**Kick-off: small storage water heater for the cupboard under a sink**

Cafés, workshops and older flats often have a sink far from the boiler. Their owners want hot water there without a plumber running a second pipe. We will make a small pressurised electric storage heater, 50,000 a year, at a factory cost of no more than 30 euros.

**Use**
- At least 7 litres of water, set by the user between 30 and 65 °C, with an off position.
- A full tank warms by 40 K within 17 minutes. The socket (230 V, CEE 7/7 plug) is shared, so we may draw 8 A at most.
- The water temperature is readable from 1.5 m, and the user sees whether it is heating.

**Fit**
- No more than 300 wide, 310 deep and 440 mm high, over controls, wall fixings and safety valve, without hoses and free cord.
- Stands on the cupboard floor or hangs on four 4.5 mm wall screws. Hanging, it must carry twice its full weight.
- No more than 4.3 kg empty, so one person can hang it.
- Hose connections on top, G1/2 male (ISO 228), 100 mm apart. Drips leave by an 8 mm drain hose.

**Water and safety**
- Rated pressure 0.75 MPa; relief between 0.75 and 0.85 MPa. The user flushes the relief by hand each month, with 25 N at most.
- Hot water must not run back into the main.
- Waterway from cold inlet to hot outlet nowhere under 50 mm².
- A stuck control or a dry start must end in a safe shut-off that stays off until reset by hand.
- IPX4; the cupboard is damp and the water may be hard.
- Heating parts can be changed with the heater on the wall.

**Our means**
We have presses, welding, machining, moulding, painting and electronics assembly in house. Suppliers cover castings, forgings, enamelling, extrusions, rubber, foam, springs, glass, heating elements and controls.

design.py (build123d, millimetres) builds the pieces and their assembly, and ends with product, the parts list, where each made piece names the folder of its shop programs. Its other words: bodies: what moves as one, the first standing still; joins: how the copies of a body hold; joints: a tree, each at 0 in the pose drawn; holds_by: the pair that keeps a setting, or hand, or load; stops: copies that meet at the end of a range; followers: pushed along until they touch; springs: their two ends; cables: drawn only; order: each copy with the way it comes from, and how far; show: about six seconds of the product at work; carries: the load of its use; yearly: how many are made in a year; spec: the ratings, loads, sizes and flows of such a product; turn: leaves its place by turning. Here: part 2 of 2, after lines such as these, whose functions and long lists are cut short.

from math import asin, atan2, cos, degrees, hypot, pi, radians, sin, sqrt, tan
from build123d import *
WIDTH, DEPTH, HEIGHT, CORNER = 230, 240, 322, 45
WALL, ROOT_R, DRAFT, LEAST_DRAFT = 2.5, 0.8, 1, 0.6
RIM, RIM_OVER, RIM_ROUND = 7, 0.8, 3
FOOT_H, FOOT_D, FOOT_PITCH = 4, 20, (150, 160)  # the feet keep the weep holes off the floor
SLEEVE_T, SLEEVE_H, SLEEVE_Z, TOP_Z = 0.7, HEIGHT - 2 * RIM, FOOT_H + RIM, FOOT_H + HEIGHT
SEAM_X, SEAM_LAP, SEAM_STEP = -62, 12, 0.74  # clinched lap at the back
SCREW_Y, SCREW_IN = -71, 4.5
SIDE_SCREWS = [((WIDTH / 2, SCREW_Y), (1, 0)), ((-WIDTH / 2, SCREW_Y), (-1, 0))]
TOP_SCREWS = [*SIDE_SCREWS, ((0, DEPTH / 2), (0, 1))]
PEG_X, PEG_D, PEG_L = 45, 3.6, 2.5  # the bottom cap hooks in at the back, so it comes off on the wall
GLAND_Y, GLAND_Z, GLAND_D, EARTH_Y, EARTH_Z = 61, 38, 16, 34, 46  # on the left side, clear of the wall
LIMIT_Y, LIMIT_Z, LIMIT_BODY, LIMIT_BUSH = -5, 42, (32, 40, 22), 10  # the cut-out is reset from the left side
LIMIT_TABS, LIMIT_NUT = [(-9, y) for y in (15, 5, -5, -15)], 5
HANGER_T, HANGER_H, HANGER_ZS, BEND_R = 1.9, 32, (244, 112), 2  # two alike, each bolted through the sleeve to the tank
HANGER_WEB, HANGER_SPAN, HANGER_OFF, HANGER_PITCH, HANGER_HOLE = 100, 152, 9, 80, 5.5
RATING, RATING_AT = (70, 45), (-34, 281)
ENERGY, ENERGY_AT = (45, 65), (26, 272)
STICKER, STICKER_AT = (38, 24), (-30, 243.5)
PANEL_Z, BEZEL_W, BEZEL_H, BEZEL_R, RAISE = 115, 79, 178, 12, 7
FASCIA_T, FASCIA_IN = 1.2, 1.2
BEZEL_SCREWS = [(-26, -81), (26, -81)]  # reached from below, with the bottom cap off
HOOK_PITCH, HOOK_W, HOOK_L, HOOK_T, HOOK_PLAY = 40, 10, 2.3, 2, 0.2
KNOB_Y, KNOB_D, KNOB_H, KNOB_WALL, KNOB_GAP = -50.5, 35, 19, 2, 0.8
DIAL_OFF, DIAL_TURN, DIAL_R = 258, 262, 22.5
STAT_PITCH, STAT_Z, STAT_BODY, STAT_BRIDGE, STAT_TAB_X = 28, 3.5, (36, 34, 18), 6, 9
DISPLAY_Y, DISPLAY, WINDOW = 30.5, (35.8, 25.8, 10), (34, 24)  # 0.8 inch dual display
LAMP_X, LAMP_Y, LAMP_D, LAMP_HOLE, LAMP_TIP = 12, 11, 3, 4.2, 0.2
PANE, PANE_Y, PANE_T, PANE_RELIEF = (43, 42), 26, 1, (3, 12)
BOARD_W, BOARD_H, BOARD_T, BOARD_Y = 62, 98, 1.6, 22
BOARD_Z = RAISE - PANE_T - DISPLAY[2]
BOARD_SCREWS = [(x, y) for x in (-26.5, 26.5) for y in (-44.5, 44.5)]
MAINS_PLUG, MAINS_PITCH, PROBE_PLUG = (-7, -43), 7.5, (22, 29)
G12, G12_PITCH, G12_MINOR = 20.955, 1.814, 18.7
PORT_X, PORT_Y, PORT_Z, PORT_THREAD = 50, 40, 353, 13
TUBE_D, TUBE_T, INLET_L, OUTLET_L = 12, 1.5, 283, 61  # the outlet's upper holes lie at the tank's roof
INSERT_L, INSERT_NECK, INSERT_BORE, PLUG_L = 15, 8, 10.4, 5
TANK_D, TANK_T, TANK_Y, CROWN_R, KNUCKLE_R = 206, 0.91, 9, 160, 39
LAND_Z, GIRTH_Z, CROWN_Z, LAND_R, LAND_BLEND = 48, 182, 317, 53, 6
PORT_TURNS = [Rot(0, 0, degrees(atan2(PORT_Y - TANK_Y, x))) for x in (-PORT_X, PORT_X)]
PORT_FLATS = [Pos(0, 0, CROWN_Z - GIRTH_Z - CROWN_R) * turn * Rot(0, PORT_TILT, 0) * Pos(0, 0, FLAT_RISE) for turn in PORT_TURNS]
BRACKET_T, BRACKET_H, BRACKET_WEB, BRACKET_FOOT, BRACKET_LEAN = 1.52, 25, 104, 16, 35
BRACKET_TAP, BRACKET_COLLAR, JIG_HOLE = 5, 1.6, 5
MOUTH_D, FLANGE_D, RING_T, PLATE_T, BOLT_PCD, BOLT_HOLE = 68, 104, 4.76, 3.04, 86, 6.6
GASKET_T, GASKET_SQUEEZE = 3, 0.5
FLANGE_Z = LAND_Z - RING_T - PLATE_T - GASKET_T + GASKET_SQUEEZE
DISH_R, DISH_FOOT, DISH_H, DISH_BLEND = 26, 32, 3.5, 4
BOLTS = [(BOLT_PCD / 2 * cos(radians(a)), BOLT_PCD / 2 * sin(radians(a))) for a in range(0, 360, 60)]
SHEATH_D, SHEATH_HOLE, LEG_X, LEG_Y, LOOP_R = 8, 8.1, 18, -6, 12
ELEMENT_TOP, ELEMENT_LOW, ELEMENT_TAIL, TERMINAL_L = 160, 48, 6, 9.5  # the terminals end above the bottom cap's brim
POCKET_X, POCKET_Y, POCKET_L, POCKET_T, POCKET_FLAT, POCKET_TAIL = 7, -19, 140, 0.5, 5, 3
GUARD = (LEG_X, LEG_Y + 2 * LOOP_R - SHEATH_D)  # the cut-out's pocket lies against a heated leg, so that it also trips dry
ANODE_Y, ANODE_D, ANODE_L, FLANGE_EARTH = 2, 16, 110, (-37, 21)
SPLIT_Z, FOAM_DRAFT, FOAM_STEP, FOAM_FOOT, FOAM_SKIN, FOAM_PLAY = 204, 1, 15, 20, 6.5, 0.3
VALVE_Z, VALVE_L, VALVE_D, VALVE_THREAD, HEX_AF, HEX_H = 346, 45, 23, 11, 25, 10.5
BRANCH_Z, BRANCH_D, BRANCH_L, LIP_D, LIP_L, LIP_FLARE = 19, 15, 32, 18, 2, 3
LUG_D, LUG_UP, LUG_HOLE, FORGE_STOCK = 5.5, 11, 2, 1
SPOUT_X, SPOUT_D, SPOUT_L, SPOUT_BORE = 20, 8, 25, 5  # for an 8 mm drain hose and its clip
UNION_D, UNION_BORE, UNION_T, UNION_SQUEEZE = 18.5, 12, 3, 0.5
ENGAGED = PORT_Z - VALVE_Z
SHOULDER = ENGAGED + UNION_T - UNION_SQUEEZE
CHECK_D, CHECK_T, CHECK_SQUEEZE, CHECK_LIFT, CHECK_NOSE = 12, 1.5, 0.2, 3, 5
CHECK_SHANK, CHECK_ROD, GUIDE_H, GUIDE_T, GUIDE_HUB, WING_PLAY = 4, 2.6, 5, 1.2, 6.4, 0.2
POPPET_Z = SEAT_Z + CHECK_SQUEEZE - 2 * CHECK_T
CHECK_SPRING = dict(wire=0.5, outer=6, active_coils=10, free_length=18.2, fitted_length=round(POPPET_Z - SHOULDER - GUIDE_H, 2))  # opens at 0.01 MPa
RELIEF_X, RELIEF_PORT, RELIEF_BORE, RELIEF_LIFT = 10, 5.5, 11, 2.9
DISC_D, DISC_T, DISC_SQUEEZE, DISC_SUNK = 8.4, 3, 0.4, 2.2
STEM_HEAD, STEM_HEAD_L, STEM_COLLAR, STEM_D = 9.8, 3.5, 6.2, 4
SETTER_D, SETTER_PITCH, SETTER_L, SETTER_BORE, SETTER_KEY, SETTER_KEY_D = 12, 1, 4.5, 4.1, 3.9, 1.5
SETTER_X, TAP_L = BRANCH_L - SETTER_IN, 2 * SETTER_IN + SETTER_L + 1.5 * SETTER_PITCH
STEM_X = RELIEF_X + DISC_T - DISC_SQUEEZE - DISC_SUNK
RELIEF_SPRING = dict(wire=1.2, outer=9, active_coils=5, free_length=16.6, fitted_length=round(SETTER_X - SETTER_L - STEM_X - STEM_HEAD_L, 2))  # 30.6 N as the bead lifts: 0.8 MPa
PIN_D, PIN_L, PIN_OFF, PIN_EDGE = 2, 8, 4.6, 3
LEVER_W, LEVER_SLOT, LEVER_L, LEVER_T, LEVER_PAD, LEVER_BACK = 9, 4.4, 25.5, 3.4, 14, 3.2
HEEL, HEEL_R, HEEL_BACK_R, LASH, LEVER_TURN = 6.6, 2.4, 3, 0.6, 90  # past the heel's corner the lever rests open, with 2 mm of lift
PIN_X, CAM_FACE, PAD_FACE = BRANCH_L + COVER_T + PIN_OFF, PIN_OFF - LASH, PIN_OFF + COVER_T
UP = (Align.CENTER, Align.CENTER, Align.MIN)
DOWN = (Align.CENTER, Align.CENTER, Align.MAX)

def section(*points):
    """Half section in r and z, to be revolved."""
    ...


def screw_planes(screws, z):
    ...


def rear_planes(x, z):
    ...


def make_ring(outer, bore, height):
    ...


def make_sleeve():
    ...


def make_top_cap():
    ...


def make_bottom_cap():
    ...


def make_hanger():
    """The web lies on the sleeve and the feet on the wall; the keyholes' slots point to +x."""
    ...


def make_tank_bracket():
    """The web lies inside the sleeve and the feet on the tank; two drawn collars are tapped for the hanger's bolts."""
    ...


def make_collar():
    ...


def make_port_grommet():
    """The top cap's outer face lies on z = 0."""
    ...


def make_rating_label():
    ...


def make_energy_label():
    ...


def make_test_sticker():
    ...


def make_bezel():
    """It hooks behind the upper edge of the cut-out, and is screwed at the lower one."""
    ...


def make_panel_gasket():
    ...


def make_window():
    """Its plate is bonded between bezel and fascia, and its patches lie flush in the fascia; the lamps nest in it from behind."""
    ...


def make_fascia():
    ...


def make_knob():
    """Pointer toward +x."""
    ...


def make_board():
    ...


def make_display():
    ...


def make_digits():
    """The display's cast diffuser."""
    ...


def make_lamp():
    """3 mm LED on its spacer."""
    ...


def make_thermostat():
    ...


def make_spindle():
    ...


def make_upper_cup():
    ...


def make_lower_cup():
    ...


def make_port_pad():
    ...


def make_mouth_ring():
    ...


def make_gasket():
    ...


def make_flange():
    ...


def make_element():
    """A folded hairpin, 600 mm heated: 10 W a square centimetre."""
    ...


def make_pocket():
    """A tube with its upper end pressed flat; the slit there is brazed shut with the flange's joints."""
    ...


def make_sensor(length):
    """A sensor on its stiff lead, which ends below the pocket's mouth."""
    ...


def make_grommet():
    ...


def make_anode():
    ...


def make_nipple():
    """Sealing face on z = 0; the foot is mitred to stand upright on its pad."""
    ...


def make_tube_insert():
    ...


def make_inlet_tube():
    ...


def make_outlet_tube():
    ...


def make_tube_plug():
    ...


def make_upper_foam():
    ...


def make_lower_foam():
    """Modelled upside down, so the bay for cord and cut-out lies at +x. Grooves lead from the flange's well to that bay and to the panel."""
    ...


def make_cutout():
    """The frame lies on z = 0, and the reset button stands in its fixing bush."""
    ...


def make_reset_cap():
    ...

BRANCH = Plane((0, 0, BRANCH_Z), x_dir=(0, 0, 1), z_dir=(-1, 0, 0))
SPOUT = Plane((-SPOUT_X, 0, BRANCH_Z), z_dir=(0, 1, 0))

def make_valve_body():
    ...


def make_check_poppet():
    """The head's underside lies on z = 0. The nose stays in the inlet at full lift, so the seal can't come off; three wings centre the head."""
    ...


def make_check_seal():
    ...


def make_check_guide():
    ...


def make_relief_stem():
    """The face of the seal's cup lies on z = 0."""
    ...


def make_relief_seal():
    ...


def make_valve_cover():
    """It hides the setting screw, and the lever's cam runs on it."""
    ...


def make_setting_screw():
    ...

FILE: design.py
def fork():
    """The room between the lever's cheeks: open at the back round the stem's end, a channel above, and below a saddle that stops the open lever on the stem."""
    with BuildPart() as room:
        with BuildSketch(Plane.YZ.offset(PAD_FACE + 1)):
            with Locations((LEVER_PAD - 1.5, 0)):
                Rectangle(LEVER_PAD + HEEL, LEVER_SLOT + 0.2, align=(Align.MAX, Align.CENTER))
        extrude(amount=-LEVER_BACK - PAD_FACE - 2, taper=DRAFT)
        with Locations((2.2 - LEVER_BACK, STEM_D, 0)):
            Box(5, LEVER_L, LEVER_W, align=(Align.MAX, Align.MIN, Align.CENTER), mode=Mode.SUBTRACT)
        with BuildSketch(Plane.XZ.offset(STEM_D / 2 + 0.8)):
            with Locations(((LEVER_SLOT - STEM_D) / 2, 0)):
                Rectangle(5, LEVER_W, align=(Align.MAX, Align.CENTER))
                Circle(LEVER_SLOT / 2, mode=Mode.SUBTRACT)  # the saddle wraps the stem and runs out into both cheeks
        extrude(amount=LEVER_L, mode=Mode.SUBTRACT)
    return room.part

def make_lever():
    """Pin along z; the handle points to +y and the cam faces +x. At rest the pad meets the lug and the heel is clear."""
    back, front = -LEVER_BACK, LEVER_T - LEVER_BACK
    with BuildPart() as lever:
        with BuildSketch() as side:
            Polygon((back, -HEEL), (CAM_FACE, -HEEL), (CAM_FACE, LUG_UP - 1.5), (PAD_FACE, LUG_UP), (PAD_FACE, LEVER_PAD),
                    (front, LEVER_PAD + 3), (front, LEVER_L), (back, LEVER_L), align=None)
            fillet(side.vertices().group_by(Axis.Y)[0].sort_by(Axis.X)[0], HEEL_BACK_R)
            fillet(side.vertices().group_by(Axis.Y)[0].sort_by(Axis.X)[-1], HEEL_R)
            fillet(side.vertices().filter_by_position(Axis.Y, LEVER_PAD - 1, LEVER_L + 1), 1.4)
        extrude(amount=LEVER_W / 2, taper=DRAFT)
        mirror(about=Plane.XY)
        add(fork(), mode=Mode.SUBTRACT)
        Hole(PIN_D / 2 + 0.1)
    return lever.part


def make_spring(sizes):
    return make_ring(sizes["outer"], sizes["outer"] - 2 * sizes["wire"], sizes["fitted_length"])


# Standard parts

def make_tapping_screw(d, length):
    head, high = 1.89 * d, 0.83 * d
    with BuildPart() as screw:
        revolve(section((0, -length), (0.1 * d, -length), (d / 2, 0.8 * d - length), (d / 2, 0), (head / 2, 0), (head / 2, high), (0, high)))
        fillet(screw.edges().group_by(Axis.Z)[-1], 0.55 * high)
        with Locations((0, 0, high)), PolarLocations(0, 2, 0, 180):
            Box(d, 0.22 * d, high, mode=Mode.SUBTRACT)
    return screw.part


def make_countersunk_screw():
    with BuildPart() as screw:
        revolve(section((0, -8), (2, -8), (2, -2.48), (4.48, 0), (0, 0)))
        with BuildSketch():
            RegularPolygon(1.25, 6, major_radius=False)
        extrude(amount=-1.5, mode=Mode.SUBTRACT)
    return screw.part


def make_nut(d, flats, height):
    with BuildPart() as nut:
        with BuildSketch():
            RegularPolygon(flats / 2, 6, major_radius=False)
            Circle(d / 2, mode=Mode.SUBTRACT)
        extrude(amount=height)
    return nut.part


def make_pin(d, length):
    with BuildPart() as pin:
        Cylinder(d / 2, length, align=UP)
    return pin.part


def make_press_stud():
    """The sleeve's inner face lies on z = 0; the neck grips the hole, and the head stays outside."""
    with BuildPart() as stud:
        Cylinder(2, 8, align=UP)
        Cylinder(2.13, SLEEVE_T, align=DOWN)
        with Locations((0, 0, -SLEEVE_T)):
            Cylinder(3.2, 1, align=DOWN)
    return stud.part


def make_bolt(d, length, flats, height):
    with BuildPart() as bolt:
        add(make_nut(d, flats, height))
        with Locations((0, 0, height)):
            Cylinder(d / 2, length + height, align=DOWN)
    return bolt.part


def make_lug():
    with BuildPart() as lug:
        add(make_ring(8, 4.3, 0.8))
        with Locations((8.5, 0, 0)):
            Box(11, 4, 0.8, align=UP)
        with Locations(Pos(11, 0, 2.2) * Rot(0, 90, 0)):
            Cylinder(2, 6)
    return lug.part


def make_gland():
    with BuildPart() as gland:
        revolve(section((4, -8), (8, -8), (8, 0), (7.6, 0), (7.6, 5.5), (10.6, 5.5), (10.6, 20), (7.6, 25), (4, 25)))
        add(make_nut(10, 19, 3.5))
    return gland.part


def make_plug():
    with BuildPart() as plug:
        revolve(section((0, 0), (18.5, 0), (18.5, 18), (12, 26), (7, 45), (5, 58), (0, 58)))
        with GridLocations(0, 19, 1, 2):
            Cylinder(2.4, 19, align=DOWN)
    return plug.part


# Places
FLIP = Rot(0, 180, 0)
PANEL = Pos(0, -DEPTH / 2, PANEL_Z) * Rot(90, 0, 0)
DIAL = PANEL * Pos(0, KNOB_Y) * Rot(0, 0, DIAL_OFF)
STAT = PANEL * Pos(0, KNOB_Y, STAT_Z)
BOARD = PANEL * Pos(0, BOARD_Y, BOARD_Z - BOARD_T)
SIDE = Plane.YZ.offset(WIDTH / 2).location
BACK = Plane((0, DEPTH / 2, 0), x_dir=(0, 0, 1), z_dir=(0, 1, 0)).location
TANK = Pos(0, TANK_Y)
FLANGE = TANK * Pos(0, 0, FLANGE_Z)
POCKETS = [FLANGE * Pos(*spot, -POCKET_TAIL) * Rot(0, 0, turn) for spot, turn in (((-POCKET_X, POCKET_Y), 90), ((POCKET_X, POCKET_Y), 90), (GUARD, 0))]
UPPER = TANK * Pos(0, 0, GIRTH_Z)
ENTRY = Plane((-WIDTH / 2, 0, 0), x_dir=(0, 0, 1), z_dir=(-1, 0, 0)).location
LIMIT = ENTRY * Pos(LIMIT_Z, LIMIT_Y, -SLEEVE_T)
EARTHS = [FLANGE * Pos(*FLANGE_EARTH) * FLIP, ENTRY * Pos(EARTH_Z, EARTH_Y, -SLEEVE_T) * FLIP]
GLAND = ENTRY * Pos(GLAND_Z, GLAND_Y)
PLUG = Pos(-20, 185, 18.5) * Rot(0, -90, 0)
HOT, COLD = Pos(-PORT_X, PORT_Y), Pos(PORT_X, PORT_Y)
TUBES = [HOT * Pos(0, 0, PORT_Z - INSERT_NECK - OUTLET_L), COLD * Pos(0, 0, PORT_Z - INSERT_NECK - INLET_L)]
VALVE = COLD * Pos(0, 0, VALVE_Z)
RELIEF = VALVE * BRANCH.location
PIVOT = VALVE * Pos(-PIN_X, 0, BRANCH_Z) * Rot(90, 0, 0)


def at(place, x=0, y=0, z=0):
    return [round(v, 3) for v in (place * Pos(x, y, z)).position]


if __name__ == "__main__":
    cap_screw, stud_m4, nut_m4 = make_tapping_screw(3.5, 13), make_pin(4, 8), make_nut(4, 7, 3.2)
    assembly = Compound(children=[
        Pos(0, 0, SLEEVE_Z) * make_sleeve(),  # Sleeve-1
        Pos(0, 0, FOOT_H) * make_bottom_cap(),  # Bottom cap-1
        Pos(0, 0, TOP_Z) * FLIP * make_top_cap(),  # Top cap-1
        *[p.location * cap_screw for p in screw_planes(SIDE_SCREWS, SLEEVE_Z + SCREW_IN) + screw_planes(TOP_SCREWS, TOP_Z - RIM - SCREW_IN)],  # Cap screw
        *[BACK * Pos(z, 0) * make_hanger() for z in HANGER_ZS],  # Hanger
        *[p.offset(HANGER_T).location * make_bolt(BRACKET_TAP, 8, 8, 3.5) for z in HANGER_ZS for p in rear_planes(HANGER_PITCH / 2, z)],  # Hanger bolt
        *[BACK * Pos(z, 0, -SLEEVE_T) * FLIP * make_tank_bracket() for z in HANGER_ZS],  # Tank bracket
        *[port * Pos(0, 0, TOP_Z) * make_port_grommet() for port in (HOT, COLD)],  # Port grommet
        HOT * Pos(0, 0, TOP_Z) * make_collar(),  # Red collar-1
        COLD * Pos(0, 0, TOP_Z) * make_collar(),  # Blue collar-1
        SIDE * Pos(*RATING_AT) * make_rating_label(),  # Rating label-1
        SIDE * Pos(*ENERGY_AT) * make_energy_label(),  # Energy label-1
        SIDE * Pos(*STICKER_AT) * make_test_sticker(),  # Test sticker-1
        PANEL * make_bezel(),  # Bezel-1
        *[PANEL * Pos(x, y, -SLEEVE_T) * FLIP * make_tapping_screw(2.9, 6.5) for x, y in BEZEL_SCREWS],  # Bezel screw
        PANEL * make_panel_gasket(),  # Panel gasket-1
        PANEL * Pos(0, 0, RAISE) * make_window(),  # Window-1
        PANEL * Pos(0, 0, RAISE) * make_fascia(),  # Fascia-1
        DIAL * Pos(0, 0, RAISE + FASCIA_T + KNOB_GAP) * make_knob(),  # Knob-1
        STAT * make_thermostat(),  # Thermostat-1
        DIAL * Pos(0, 0, STAT_Z) * make_spindle(),  # Thermostat spindle-1
        *[PANEL * Pos(s * STAT_PITCH / 2, KNOB_Y, RAISE) * make_countersunk_screw() for s in (-1, 1)],  # Thermostat screw
        BOARD * make_board(),  # Board-1
        *[BOARD * Pos(x, y) * FLIP * make_tapping_screw(2.9, 9.5) for x, y in BOARD_SCREWS],  # Board screw
        PANEL * Pos(0, DISPLAY_Y, BOARD_Z) * make_display(),  # Display-1

        PANEL * Pos(0, DISPLAY_Y, RAISE - PANE_T - 2) * make_digits(),  # Display digits-1
        PANEL * Pos(-LAMP_X, LAMP_Y, BOARD_Z) * make_lamp(),  # Red lamp-1
        PANEL * Pos(LAMP_X, LAMP_Y, BOARD_Z) * make_lamp(),  # Green lamp-1
        UPPER * make_upper_cup(),  # Upper tank cup-1
        UPPER * FLIP * make_lower_cup(),  # Lower tank cup-1
        *[UPPER * flat * make_port_pad() for flat in PORT_FLATS],  # Port pad

        *[port * Pos(0, 0, PORT_Z) * turn * make_nipple() for port, turn in zip((HOT, COLD), PORT_TURNS)],  # Nipple
        *[port * Pos(0, 0, PORT_Z) * make_tube_insert() for port in (HOT, COLD)],  # Tube insert
        TUBES[0] * make_outlet_tube(),  # Outlet tube-1
        TUBES[1] * make_inlet_tube(),  # Inlet tube-1
        *[tube * make_tube_plug() for tube in TUBES],  # Tube plug
        TANK * Pos(0, 0, LAND_Z - RING_T) * make_mouth_ring(),  # Mouth ring-1
        *[TANK * Pos(x, y, LAND_Z - RING_T) * FLIP * make_pin(6, 12) for x, y in BOLTS],  # Flange stud
        TANK * Pos(0, 0, LAND_Z - RING_T - GASKET_T) * make_gasket(),  # Gasket-1
        FLANGE * make_flange(),  # Flange-1
        *[FLANGE * Pos(x, y) * FLIP * make_nut(6, 10, 5.2) for x, y in BOLTS],  # Flange nut
        FLANGE * make_element(),  # Element-1
        *[place * make_pocket() for place in POCKETS],  # Sensor pocket
        *[place * make_grommet() for place in POCKETS],  # Pocket grommet
        POCKETS[0] * make_sensor(70),  # Thermostat bulb-1
        POCKETS[1] * make_sensor(25),  # Probe-1
        POCKETS[2] * make_sensor(70),  # Cut-out sensor-1
        FLANGE * Pos(0, ANODE_Y, DISH_H + PLATE_T) * make_nut(6, 10, 10),  # Anode nut-1
        FLANGE * Pos(0, ANODE_Y, DISH_H + PLATE_T + 10) * make_anode(),  # Anode-1
        LIMIT * make_cutout(),  # Thermal cut-out-1
        LIMIT * Pos(0, 0, SLEEVE_T) * make_nut(LIMIT_BUSH, 16, LIMIT_NUT),  # Cut-out nut-1
        LIMIT * Pos(0, 0, SLEEVE_T + LIMIT_NUT) * make_reset_cap(),  # Reset cap-1
        EARTHS[0] * stud_m4,  # Earth stud-1
        EARTHS[1] * make_press_stud(),  # Press stud-1
        *[place * make_lug() for place in EARTHS],  # Earth lug
        *[place * Pos(0, 0, 0.8) * make_ring(8, 4.3, 0.5) for place in EARTHS],  # Toothed washer
        *[place * Pos(0, 0, 1.3) * nut_m4 for place in EARTHS],  # Earth nut
        Pos(0, 0, SPLIT_Z) * make_upper_foam(),  # Upper foam-1
        Pos(0, 0, SPLIT_Z) * FLIP * make_lower_foam(),  # Lower foam-1
        GLAND * make_gland(),  # Cord gland-1
        GLAND * Pos(0, 0, -SLEEVE_T) * FLIP * make_nut(GLAND_D, 22, 5),  # Gland nut-1
        PLUG * make_plug(),  # Plug-1
        VALVE * make_valve_body(),  # Valve body-1
        VALVE * Pos(0, 0, SHOULDER - UNION_T) * make_ring(UNION_D, UNION_BORE, UNION_T),  # Union washer-1
        VALVE * Pos(0, 0, SHOULDER) * make_check_guide(),  # Check guide-1
        VALVE * Pos(0, 0, SHOULDER + GUIDE_H) * make_spring(CHECK_SPRING),  # Check spring-1
        VALVE * Pos(0, 0, POPPET_Z) * make_check_poppet(),  # Check poppet-1
        VALVE * Pos(0, 0, POPPET_Z + CHECK_T) * make_check_seal(),  # Check seal-1
        RELIEF * Pos(0, 0, RELIEF_X - DISC_SQUEEZE) * make_relief_seal(),  # Relief seal-1
        RELIEF * Pos(0, 0, STEM_X) * make_relief_stem(),  # Relief stem-1
        RELIEF * Pos(0, 0, STEM_X + STEM_HEAD_L) * make_spring(RELIEF_SPRING),  # Relief spring-1
        RELIEF * Pos(0, 0, SETTER_X) * make_setting_screw(),  # Setting screw-1
        RELIEF * Pos(0, 0, BRANCH_L) * make_valve_cover(),  # Valve cover-1
        PIVOT * Pos(0, 0, -PIN_L / 2) * make_pin(PIN_D, PIN_L),  # Lever pin-1
        PIVOT * make_lever(),  # Lever-1
    ])


def made(folder, material, finish, **more):
    return {"folder": folder, "material": material, "finish": finish, **more}


def bought(name, material, finish, grams, *threads):
    return {"bought": name, "material": material, "finish": finish, "grams": grams, **({"threads": list(threads)} if threads else {})}


def thread(male, d, pitch, z0, z1, x=0, y=0):
    return {"male": male, "d": d, "pitch": pitch, "from": [x, y, z0], "to": [x, y, z1]}


def copies(name, count):
    return [f"{name}-{k + 1}" for k in range(count)]


def put(names, way=None, travel=30):
    return {"put": [names] if isinstance(names, str) else names, **({"from": list(way), "travel": travel} if way else {})}


def wire(d, colour, *points):
    """A lead through the given points; each is passed in the direction from the one before to the one after."""
    ways = [(Vector(b) - Vector(a)).normalized() for a, b in zip(points[:1] + points, points[1:] + points[-1:])]
    return {"d": d, "finish": colour, "through": [["frame", list(p), [round(v, 3) for v in way]] for p, way in zip(points, ways)]}


def behind(point, way=12):
    """Where a lead straightens out before its tab on the cut-out."""
    return [point[0] + way, *point[1:]]


def channel(x, z=16):
    """From the flange's well forward under the foam."""
    return [(x, -45, z), (x, -85, z + 2)]


ABOVE, BELOW, FRONT, REAR, LEFT, RIGHT = (0, 0, 1), (0, 0, -1), (0, -1, 0), (0, 1, 0), (-1, 0, 0), (1, 0, 0)
STAINLESS = "stainless steel 304"
THERMOSTAT = "capillary thermostat 30 to 65 C with off position, 250 V 16 A"
EARTH, SENSORS = "#9ac020 plastic", ["Thermostat bulb-1", "Probe-1", "Cut-out sensor-1"]
LED_DISPLAY = "LED display 0.8 inch, two digits, white, common anode"
CORD_END, CORD_BEND = at(GLAND, z=-8), at(GLAND, z=-13)
LIVE_IN, NEUTRAL_IN, NEUTRAL_OUT, LIVE_OUT = (at(LIMIT, x, y, -LIMIT_BODY[2] - 8) for x, y in LIMIT_TABS)
LIMIT_EARTH, STAT_EARTH = at(LIMIT, 0, LIMIT_BODY[1] / 2 + 8, -5), at(STAT, -STAT_PITCH / 2 - 12, 0, -STAT_BRIDGE)
STAT_IN, STAT_OUT = (at(STAT, s * STAT_TAB_X, -STAT_BODY[1] / 2 - 8, 4 - STAT_BRIDGE - STAT_BODY[2]) for s in (-1, 1))
HEAT_LIVE, HEAT_NEUTRAL = (at(FLANGE, s * LEG_X, LEG_Y, -ELEMENT_TAIL - TERMINAL_L + 1) for s in (1, -1))
BOARD_NEUTRAL, BOARD_LIVE, BOARD_SENSE = (at(BOARD, MAINS_PLUG[0] + s * MAINS_PITCH, MAINS_PLUG[1] - 5.4, -4) for s in (-1, 0, 1))
FLANGE_LUG, SLEEVE_LUG = (at(place, 14, 0, 2.2) for place in EARTHS)

product = {
    "name": "Under-sink water heater, 8 L, 1500 W",
    "yearly": 50000,
    "pieces": {
        "Sleeve": made("sleeve", "aluminium 5754", "#f2f2f4 paint"),
        "Hanger": made("hanger", "mild steel S235", "#f2f2f4 paint"),
        "Tank bracket": made("tank_bracket", STAINLESS, "stainless steel",
                             threads=[thread(False, BRACKET_TAP, 0.8, 0, BRACKET_T + BRACKET_COLLAR, y=s * HANGER_PITCH / 2) for s in (-1, 1)]),
        "Top cap": made("top_cap", "ABS V0", "#202022 plastic"),
        "Bottom cap": made("bottom_cap", "ABS V0", "#202022 plastic"),
        "Red collar": made("collar", "PP", "#d0201c plastic"),
        "Blue collar": made("collar", "PP", "#1460b0 plastic"),
        "Rating label": made("rating_label", "PET", "#a4a6aa plastic"),
        "Energy label": made("energy_label", "PET", "#0a74c4 plastic"),
        "Test sticker": made("test_sticker", "PET", "#ecebe6 plastic"),
        "Bezel": made("bezel", "ABS V0", "#f2f2f4 plastic"),
        "Fascia": made("fascia", "PC", "#303234 plastic"),
        "Window": made("window", "PC", "clear"),
        "Panel gasket": made("panel_gasket", "foam", "#b0b0b0 rubber"),
        "Knob": made("knob", "ABS", "#141414 plastic"),
        "Board": made("board", "FR4", "green plastic"),
        "Upper tank cup": made("upper_cup", STAINLESS, "stainless steel"),
        "Lower tank cup": made("lower_cup", STAINLESS, "stainless steel"),
        "Nipple": made("nipple", STAINLESS, "stainless steel", threads=[thread(True, G12, G12_PITCH, 0, -PORT_THREAD)]),
        "Port pad": made("port_pad", STAINLESS, "stainless steel"),
        "Mouth ring": made("mouth_ring", STAINLESS, "stainless steel"),
        "Flange": made("flange", STAINLESS, "stainless steel"),
        "Sensor pocket": made("pocket", STAINLESS, "stainless steel"),
        "Gasket": made("gasket", "silicone", "#b8503c rubber"),
        "Tube insert": made("tube_insert", "PP", "white plastic"),
        "Inlet tube": made("inlet_tube", "PP", "white plastic"),
        "Outlet tube": made("outlet_tube", "PP", "white plastic"),
        "Tube plug": made("tube_plug", "PP", "white plastic"),
        "Upper foam": made("upper_foam", "foam", "white plastic"),
        "Lower foam": made("lower_foam", "foam", "white plastic"),
        "Valve body": made("valve_body", "brass CW617N", "nickel", threads=[
            thread(False, G12, G12_PITCH, 0, ENGAGED), thread(True, G12, G12_PITCH, VALVE_L, VALVE_L - VALVE_THREAD + 2),
            {"male": False, "d": SETTER_D, "pitch": SETTER_PITCH, "from": [-BRANCH_L, 0, BRANCH_Z], "to": [TAP_L - BRANCH_L, 0, BRANCH_Z]}]),
        "Check poppet": made("check_poppet", "acetal (POM)", "white plastic"),
        "Check guide": made("check_guide", "acetal (POM)", "white plastic"),
        "Check seal": made("check_seal", "rubber EPDM", "black rubber"),
        "Check spring": made("check_spring", STAINLESS, "stainless steel"),
        "Relief stem": made("relief_stem", "brass C360", "brass"),
        "Relief seal": made("relief_seal", "rubber EPDM", "black rubber"),
        "Relief spring": made("relief_spring", STAINLESS, "stainless steel"),
        "Setting screw": made("setting_screw", "brass C360", "brass", threads=[thread(True, SETTER_D, SETTER_PITCH, 0, -SETTER_L)]),
        "Valve cover": made("valve_cover", STAINLESS, "stainless steel"),
        "Lever": made("lever", "PA6-GF30", "#c8141c plastic"),
        "Lever pin": {"bought": "ISO2338 2x8", "material": STAINLESS, "finish": "stainless steel"},
        "Union washer": bought("flat washer for G1/2 unions, EPDM, 18.5 x 12 x 3", "rubber EPDM", "black rubber", 0.6),
        "Cap screw": {"bought": "TAPPING 3.5x13", "finish": "nickel"},
        "Bezel screw": {"bought": "TAPPING 2.9x6.5"},
        "Board screw": {"bought": "TAPPING 2.9x9.5"},
        "Thermostat screw": {"bought": "ISO10642 M4x8"},
        "Flange nut": {"bought": "ISO4032 M6"},
        "Hanger bolt": {"bought": "ISO4017 M5x8"},
        "Cut-out nut": {"bought": "ISO4035 M10x1"},
        "Earth nut": {"bought": "ISO4032 M4"},
        "Flange stud": bought("weld stud M6 x 12, stainless A2", STAINLESS, "stainless steel", 3, thread(True, 6, 1, 1, 12)),
        "Earth stud": bought("weld stud M4 x 8, stainless A2", STAINLESS, "stainless steel", 1, thread(True, 4, 0.7, 0.5, 8)),
        "Press stud": bought("self-clinching stud M4 x 8 for thin sheet, stainless", STAINLESS, "stainless steel", 1.2, thread(True, 4, 0.7, 0.5, 8)),
        "Anode nut": bought("hexagon weld bush M6 x 10, stainless A2", STAINLESS, "stainless steel", 4, thread(False, 6, 1, 0, 10)),
        "Toothed washer": bought("toothed lock washer DIN 6798 A 4.3", "spring steel", "zinc steel", 0.2),
        "Earth lug": bought("ring terminal M4", "copper", "tin", 1),
        "Element": bought("tubular heating element 230 V 1500 W, stainless sheath 8 mm", STAINLESS, "stainless steel", 150),
        "Anode": bought("magnesium anode 16 x 110 with M6 stud", "magnesium", "grey paint", 42, thread(True, 6, 1, 0, -8)),
        "Thermostat": bought(THERMOSTAT, "bakelite", "#c8604c plastic", 45, *(thread(False, 4, 0.7, 0, -STAT_BRIDGE, s * STAT_PITCH / 2) for s in (-1, 1))),
        "Thermostat spindle": bought(THERMOSTAT, "steel", "zinc steel", 5),
        "Thermostat bulb": bought("sensing bulb of the capillary thermostat, 6 x 70", "copper", "copper", 10),
        "Thermal cut-out": bought("capillary thermal cut-out 105 C, two poles, trip-free manual reset, 250 V 16 A", "bakelite", "black plastic", 50, thread(True, LIMIT_BUSH, 1, 0, 10)),  # its sensor, on a heated leg, runs hotter than the water
        "Cut-out sensor": bought("sensing phial of the capillary cut-out, 6 x 70", "copper", "copper", 10),
        "Reset cap": bought("screw cap M10 x 1 for a reset button", "PA6", "black plastic", 1, thread(False, LIMIT_BUSH, 1, 0, 9)),
        "Port grommet": bought("rubber grommet for a 21 mm pipe in a 25 mm hole, EPDM", "rubber EPDM", "black rubber", 1.5),
        "Probe": bought("NTC probe 10k in a 6 x 25 stainless case, with lead", STAINLESS, "stainless steel", 5),
        "Pocket grommet": bought("silicone grommet, split, for a 7 mm hole", "silicone", "black rubber", 0.5),
        "Display": bought(LED_DISPLAY, "PC", "#34343c plastic", 7),
        "Display digits": bought(LED_DISPLAY, "epoxy", "white plastic", 1),
        "Red lamp": bought("LED 3 mm red, on a spacer", "epoxy", "#d03040 plastic", 0.3),
        "Green lamp": bought("LED 3 mm green, on a spacer", "epoxy", "#20d080 plastic", 0.3),
        "Cord gland": {"bought": "GLAND M16", "finish": "black plastic"},
        "Gland nut": bought("lock nut M16 x 1.5 for a cable gland", "PA6", "black plastic", 1.5, thread(False, GLAND_D, 1.5, 0, 5)),
        "Plug": bought("earthed mains plug CEE 7/7, 250 V 16 A, moulded on a 3 x 1 cord", "PVC", "white plastic", 45),
    },
    "bodies": {
        "frame": ["Sleeve-1"],
        "knob": ["Knob-1", "Thermostat spindle-1"],
        "poppet": ["Check poppet-1", "Check seal-1"],
        "stem": ["Relief stem-1", "Relief seal-1", "Lever pin-1"],
        "lever": ["Lever-1"],
    },
    "joins": [
        ["Upper tank cup-1", "Lower tank cup-1", "weld"],  # TIG lap seam
        ["Mouth ring-1", "Lower tank cup-1", "weld"],
        ["Tank bracket-1", "Upper tank cup-1", "weld"], ["Tank bracket-2", "Lower tank cup-1", "weld"],
        *[[f"Nipple-{k}", f"Port pad-{k}", "weld"] for k in (1, 2)],
        *[[name, "Upper tank cup-1", "weld"] for name in copies("Port pad", 2)],  # round the rim, and round the hole from inside
        *[[name, "Mouth ring-1", "weld"] for name in copies("Flange stud", len(BOLTS))],  # stud welds
        ["Earth stud-1", "Flange-1", "weld"], ["Press stud-1", "Sleeve-1", "press"], ["Anode nut-1", "Flange-1", "weld"],
        *[[name, "Flange-1", "solder"] for name in copies("Sensor pocket", 3)],  # silver braze, by torch, before the element goes in
        ["Element-1", "Flange-1", "weld"],  # by laser at the collars, which leaves the end seals cool
        ["Sensor pocket-3", "Element-1", "weld"],  # by laser, 35 mm along the leg
        *[[f"Pocket grommet-{k}", f"Sensor pocket-{k}", "press"] for k in (1, 2, 3)],
        *[[name, f"Pocket grommet-{k + 1}", "press"] for k, name in enumerate(SENSORS)],  # each lies in heat paste
        *[[name, "Top cap-1", "press"] for name in copies("Port grommet", 2)],
        *[[f"Tube insert-{k}", f"Nipple-{k}", "press"] for k in (1, 2)],  # the union's washer traps the lip
        *[[tube, f"{end}-{k}", "weld"] for k, tube in ((1, "Outlet tube-1"), (2, "Inlet tube-1")) for end in ("Tube insert", "Tube plug")],  # spin welds
        ["Red collar-1", "Nipple-1", "press"], ["Blue collar-1", "Nipple-2", "press"],
        *[[name, "Sleeve-1", "glue"] for name in ("Rating label-1", "Energy label-1", "Test sticker-1")],
        *[[name, "Bezel-1", "glue"] for name in ("Fascia-1", "Window-1", "Panel gasket-1")],
        *[[name, "Board-1", "solder"] for name in ("Display-1", "Red lamp-1", "Green lamp-1")],
        ["Knob-1", "Thermostat spindle-1", "press"],  # on four crush ribs; the flat takes the torque
        ["Check guide-1", "Valve body-1", "press"],  # it also sits on the union washer
        ["Check seal-1", "Check poppet-1", "press"],
        ["Relief seal-1", "Relief stem-1", "press"], ["Lever pin-1", "Relief stem-1", "press"],
        ["Setting screw-1", "Valve body-1", "glue"],  # thread sealant, once the pressure is set
    ],
    "joints": [
        {"name": "knob", "type": "hinge", "on": "frame", "moves": "knob", "at": at(STAT), "axis": REAR, "range": [0, DIAL_TURN], "holds_by": ["Thermostat-1", "Thermostat spindle-1"]},
        {"name": "check", "type": "slide", "on": "frame", "moves": "poppet", "at": at(VALVE, z=SHOULDER + GUIDE_H), "axis": BELOW, "range": [0, CHECK_LIFT], "holds_by": "load"},
        {"name": "relief", "type": "slide", "on": "frame", "moves": "stem", "at": at(RELIEF, z=SETTER_X), "axis": LEFT, "range": [0, RELIEF_LIFT]},
        {"name": "lever", "type": "hinge", "on": "stem", "moves": "lever", "at": at(PIVOT), "axis": FRONT, "range": [0, LEVER_TURN], "holds_by": ["Lever-1", "Valve cover-1"]},  # the relief spring holds it upright, or open
    ],
    "stops": [
        {"joint": "check", "at": 0, "between": ["Check seal-1", "Valve body-1"]},
        {"joint": "check", "at": CHECK_LIFT, "between": ["Check poppet-1", "Check guide-1"]},
        {"joint": "lever", "at": 0, "between": ["Lever-1", "Valve body-1"]},
        {"joint": "lever", "at": LEVER_TURN, "between": ["Lever-1", "Relief stem-1"]},
        {"joint": "relief", "at": 0, "between": ["Relief seal-1", "Valve body-1"]},
        {"joint": "relief", "at": RELIEF_LIFT, "between": ["Relief stem-1", "Setting screw-1"]},
    ],
    "followers": [{"joint": "relief", "between": ["Lever-1", "Valve cover-1"], "toward": -1}],
    "springs": [
        {"copy": "Check spring-1", "from": ["frame", at(VALVE, z=SHOULDER + GUIDE_H)], "to": ["poppet", at(VALVE, z=POPPET_Z)]},
        {"copy": "Relief spring-1", "from": ["frame", at(RELIEF, z=SETTER_X - SETTER_L)], "to": ["stem", at(RELIEF, z=STEM_X + STEM_HEAD_L)]},
    ],

    "cables": [
        wire(7.5, "white rubber", at(PLUG, z=58), at(PLUG, z=75), (-150, 160, 8), (-180, 110, 12), (-174, 72, 30), at(GLAND, z=38), at(GLAND, z=25), CORD_END),
        wire(2.5, "brown plastic", CORD_END, CORD_BEND, (-97, 52, 35), (-92, 36, 33), (-76, 20, 33), behind(LIVE_IN, 8), LIVE_IN),
        wire(2.5, "blue plastic", CORD_END, CORD_BEND, (-97, 52, 31), (-90, 37, 29), (-69, 18, 29), behind(NEUTRAL_IN), NEUTRAL_IN),
        wire(2.5, EARTH, CORD_END, CORD_BEND, (-98, 66, 22), (-98, 54, 12), (-88, 38, 11), (-66, 40, 14), (-62, 36, 28), FLANGE_LUG),  # the longest core: it pulls off last
        wire(2.5, EARTH, FLANGE_LUG, (-62, 29, 30), (-80, 31, 20), (-104, 34, 22), SLEEVE_LUG),
        wire(2.5, EARTH, SLEEVE_LUG, (-107, 32, 26), (-104, 28, 34), LIMIT_EARTH),
        wire(2.5, EARTH, LIMIT_EARTH, (-100, 25, 36), (-92, 22, 18), (-55, 0, 10), (-34, -20, 10), *channel(-30, 12), (-31, -104, 32), (-30, -108, 54), STAT_EARTH),
        wire(2.5, "brown plastic", LIVE_OUT, behind(LIVE_OUT), (-45, -18, 20), (-18, -26, 12), *channel(-STAT_TAB_X, 11), STAT_IN),
        wire(2.5, "red plastic", STAT_OUT, *channel(STAT_TAB_X + 4)[::-1], (18, -8, 16), HEAT_LIVE),
        wire(2.5, "blue plastic", HEAT_NEUTRAL, (-28, 1, 17), (-55, -7, 22), behind(NEUTRAL_OUT), NEUTRAL_OUT),
        wire(1.8, "brown plastic", STAT_IN, (-20, -104, 40), (-23, -104, 64), (-21, -104, 83), (-10, -106, 84.5), BOARD_LIVE),
        wire(1.8, "red plastic", STAT_OUT, (20, -106, 40), (23, -109, 64), (21, -110, 83), (6, -110, 84.5), BOARD_SENSE),
        wire(1.8, "blue plastic", HEAT_NEUTRAL, (-18, -8, 18), *channel(-17, 20), (-25, -104, 34), (-26, -106, 64), (-24, -110, 83), BOARD_NEUTRAL),
        *[wire(1, "black plastic", at(POCKETS[1], z=-4), at(POCKETS[1], z=-10), *channel(5 + s, 24), (29 + s, -104, 32), (30 + s, -104, 64), (30 + s, -104, 144),
               at(BOARD, PROBE_PLUG[0] + s * 1.25, PROBE_PLUG[1], -10), at(BOARD, PROBE_PLUG[0] + s * 1.25, PROBE_PLUG[1])) for s in (-1, 1)],
        wire(1.5, "copper", at(POCKETS[0], z=-4), at(POCKETS[0], z=-10), *channel(-2, 24), (0, -104, 34), at(STAT, 0, -STAT_BODY[1] / 2, -15)),
        wire(1.5, "copper", at(POCKETS[2], z=-4), at(POCKETS[2], z=-10), (0, 24, 18), (-60, 18, 18), (-98, 4, 17), at(LIMIT, -LIMIT_BODY[0] / 2, 0, -12)),
    ],
    "order": [
        {"group": "flange", "steps": [
            put("Flange-1"), put("Anode nut-1", ABOVE), put("Earth stud-1", BELOW), put(copies("Sensor pocket", 3), ABOVE), put("Element-1", ABOVE, 160), put("Anode-1", ABOVE, 170)]},
        {"group": "outlet", "steps": [put("Outlet tube-1"), put("Tube insert-1", ABOVE), put("Tube plug-1", BELOW)]},
        {"group": "inlet", "steps": [put("Inlet tube-1"), put("Tube insert-2", ABOVE), put("Tube plug-2", BELOW)]},
        *[{"group": f"port {k}", "steps": [put(f"Port pad-{k}"), put(f"Nipple-{k}", ABOVE)]} for k in (1, 2)],
        {"group": "crown", "steps": [put("Upper tank cup-1"), put("@port 1", ABOVE), put("@port 2", ABOVE)]},
        {"group": "tank", "steps": [
            put("Lower tank cup-1"), put("Mouth ring-1", BELOW), put(copies("Flange stud", len(BOLTS)), BELOW), put("@crown", ABOVE),
            put(copies("Tank bracket", 2), REAR), put("Gasket-1", BELOW), put("@flange", BELOW, 200), put(copies("Flange nut", len(BOLTS)), BELOW),
            put("@outlet", ABOVE, 100), put("@inlet", ABOVE, 310), put("Lower foam-1", BELOW, 200)]},
        {"group": "board", "steps": [put("Board-1"), put(["Display-1", "Display digits-1"], FRONT), put(["Red lamp-1", "Green lamp-1"], FRONT)]},
        {"group": "panel", "steps": [
            put("Bezel-1"), put(["Thermostat-1", "Thermostat spindle-1"], REAR), put(copies("Thermostat screw", 2), FRONT), put("@board", REAR),
            put(copies("Board screw", 4), REAR), put("Window-1", FRONT), put("Fascia-1", FRONT), put("Panel gasket-1", REAR, 40)]},
        {"group": "lid", "steps": [put("Top cap-1"), put(copies("Port grommet", 2), ABOVE)]},
        {"group": "poppet", "steps": [put("Check poppet-1"), put("Check seal-1", ABOVE)]},
        {"group": "stem", "steps": [put("Relief stem-1"), put("Relief seal-1", RIGHT)]},
        {"group": "valve", "steps": [
            put("Valve body-1"), put("@poppet", BELOW, 45), put("Check spring-1", BELOW, 40), put("Check guide-1", BELOW), put("Union washer-1", BELOW),
            put("@stem", LEFT), put("Relief spring-1", LEFT), put("Setting screw-1", LEFT), put("Valve cover-1", LEFT), put("Lever-1", LEFT), put("Lever pin-1", FRONT)]},
        put("Sleeve-1"), put("Press stud-1", LEFT), put("Earth lug-2", RIGHT), put("Toothed washer-2", RIGHT), put("Earth nut-2", RIGHT),
        put("Cord gland-1", LEFT), put("Gland nut-1", RIGHT), put("Plug-1", REAR), put("Thermal cut-out-1", RIGHT), put("Cut-out nut-1", LEFT), put("Reset cap-1", LEFT),
        put("@tank", ABOVE, 330), put(copies("Hanger", 2), REAR), put(copies("Hanger bolt", 4), REAR),
        {"put": ["@panel"], "path": [[0, 0, -HOOK_L], [0, -40, 0]]}, put(copies("Bezel screw", 2), REAR, 10),
        put(SENSORS, BELOW, 140), put(copies("Pocket grommet", 3), BELOW),  # split: they close round the leads from the side
        put("Earth lug-1", BELOW), put("Toothed washer-1", BELOW), put("Earth nut-1", BELOW), put("Upper foam-1", ABOVE, 160), put("@lid", ABOVE, 50),
        {"put": ["Bottom cap-1"], "turn": {"at": [0, DEPTH / 2 + SEAM_STEP, SLEEVE_Z], "axis": RIGHT, "angle": 4}, "path": [[0, -PEG_L, 0], [0, 0, -30]]},
        *[put(f"Cap screw-{k + 1}", (*way, 0)) for k, (_, way) in enumerate(SIDE_SCREWS + TOP_SCREWS)],
        put(["Red collar-1", "Blue collar-1"], ABOVE), put("Knob-1", FRONT), put("@valve", ABOVE),
        put(["Rating label-1", "Energy label-1", "Test sticker-1"], RIGHT),
    ],
    "show": [
        {"move": {"check": CHECK_LIFT}, "seconds": 0.5}, {"move": {"check": 0}, "seconds": 0.3},
        {"move": {"knob": DIAL_TURN}, "seconds": 2}, {"light": True, "seconds": 1.2},
        {"move": {"lever": LEVER_TURN}, "seconds": 1}, {"move": {"lever": 0}, "seconds": 0.5}, {"move": {"knob": 150}, "seconds": 0.8},
    ],
    "carries": [{"on": ["Lower tank cup-1"], "newtons": 80}],  # the water
    "spec": {
        "size": [None, None, VALVE_Z + VALVE_L],  # gland, cord and plug add to the housing's width and depth
        "volts": 230, "watts": 1500, "ip": 24, "hot": {"Element-1": 110},  # under water
        "grams": 4100,  # empty, with bead foam of 25 g a litre
        "mates": [["Nipple-1", "G1/2"], ["Valve body-1", "G1/2"]],
        "loads": [{"in": name, "bar": 7.5} for name in ("Upper tank cup-1", "Lower tank cup-1", "Valve body-1")],
        "work": [{"drive": "lever", "by": "finger", "out": "relief", "travel": HEEL - PIN_OFF}],  # the stem runs free, against its spring alone
        "flows": [
            {"of": "water", "bar": 7.5, "in": at(VALVE, z=VALVE_L - 2), "out": at(HOT, z=PORT_Z - 2), "open": {"check": CHECK_LIFT}, "shut": {"check": 0}, "bore": 8},
            {"of": "water", "bar": 7.5, "in": at(HOT, z=PORT_Z - 2), "out": at(VALVE * SPOUT.location, z=SPOUT_L - 2), "open": {"lever": LEVER_TURN}, "shut": {"lever": 0}, "bore": 3},
        ],
    },
}
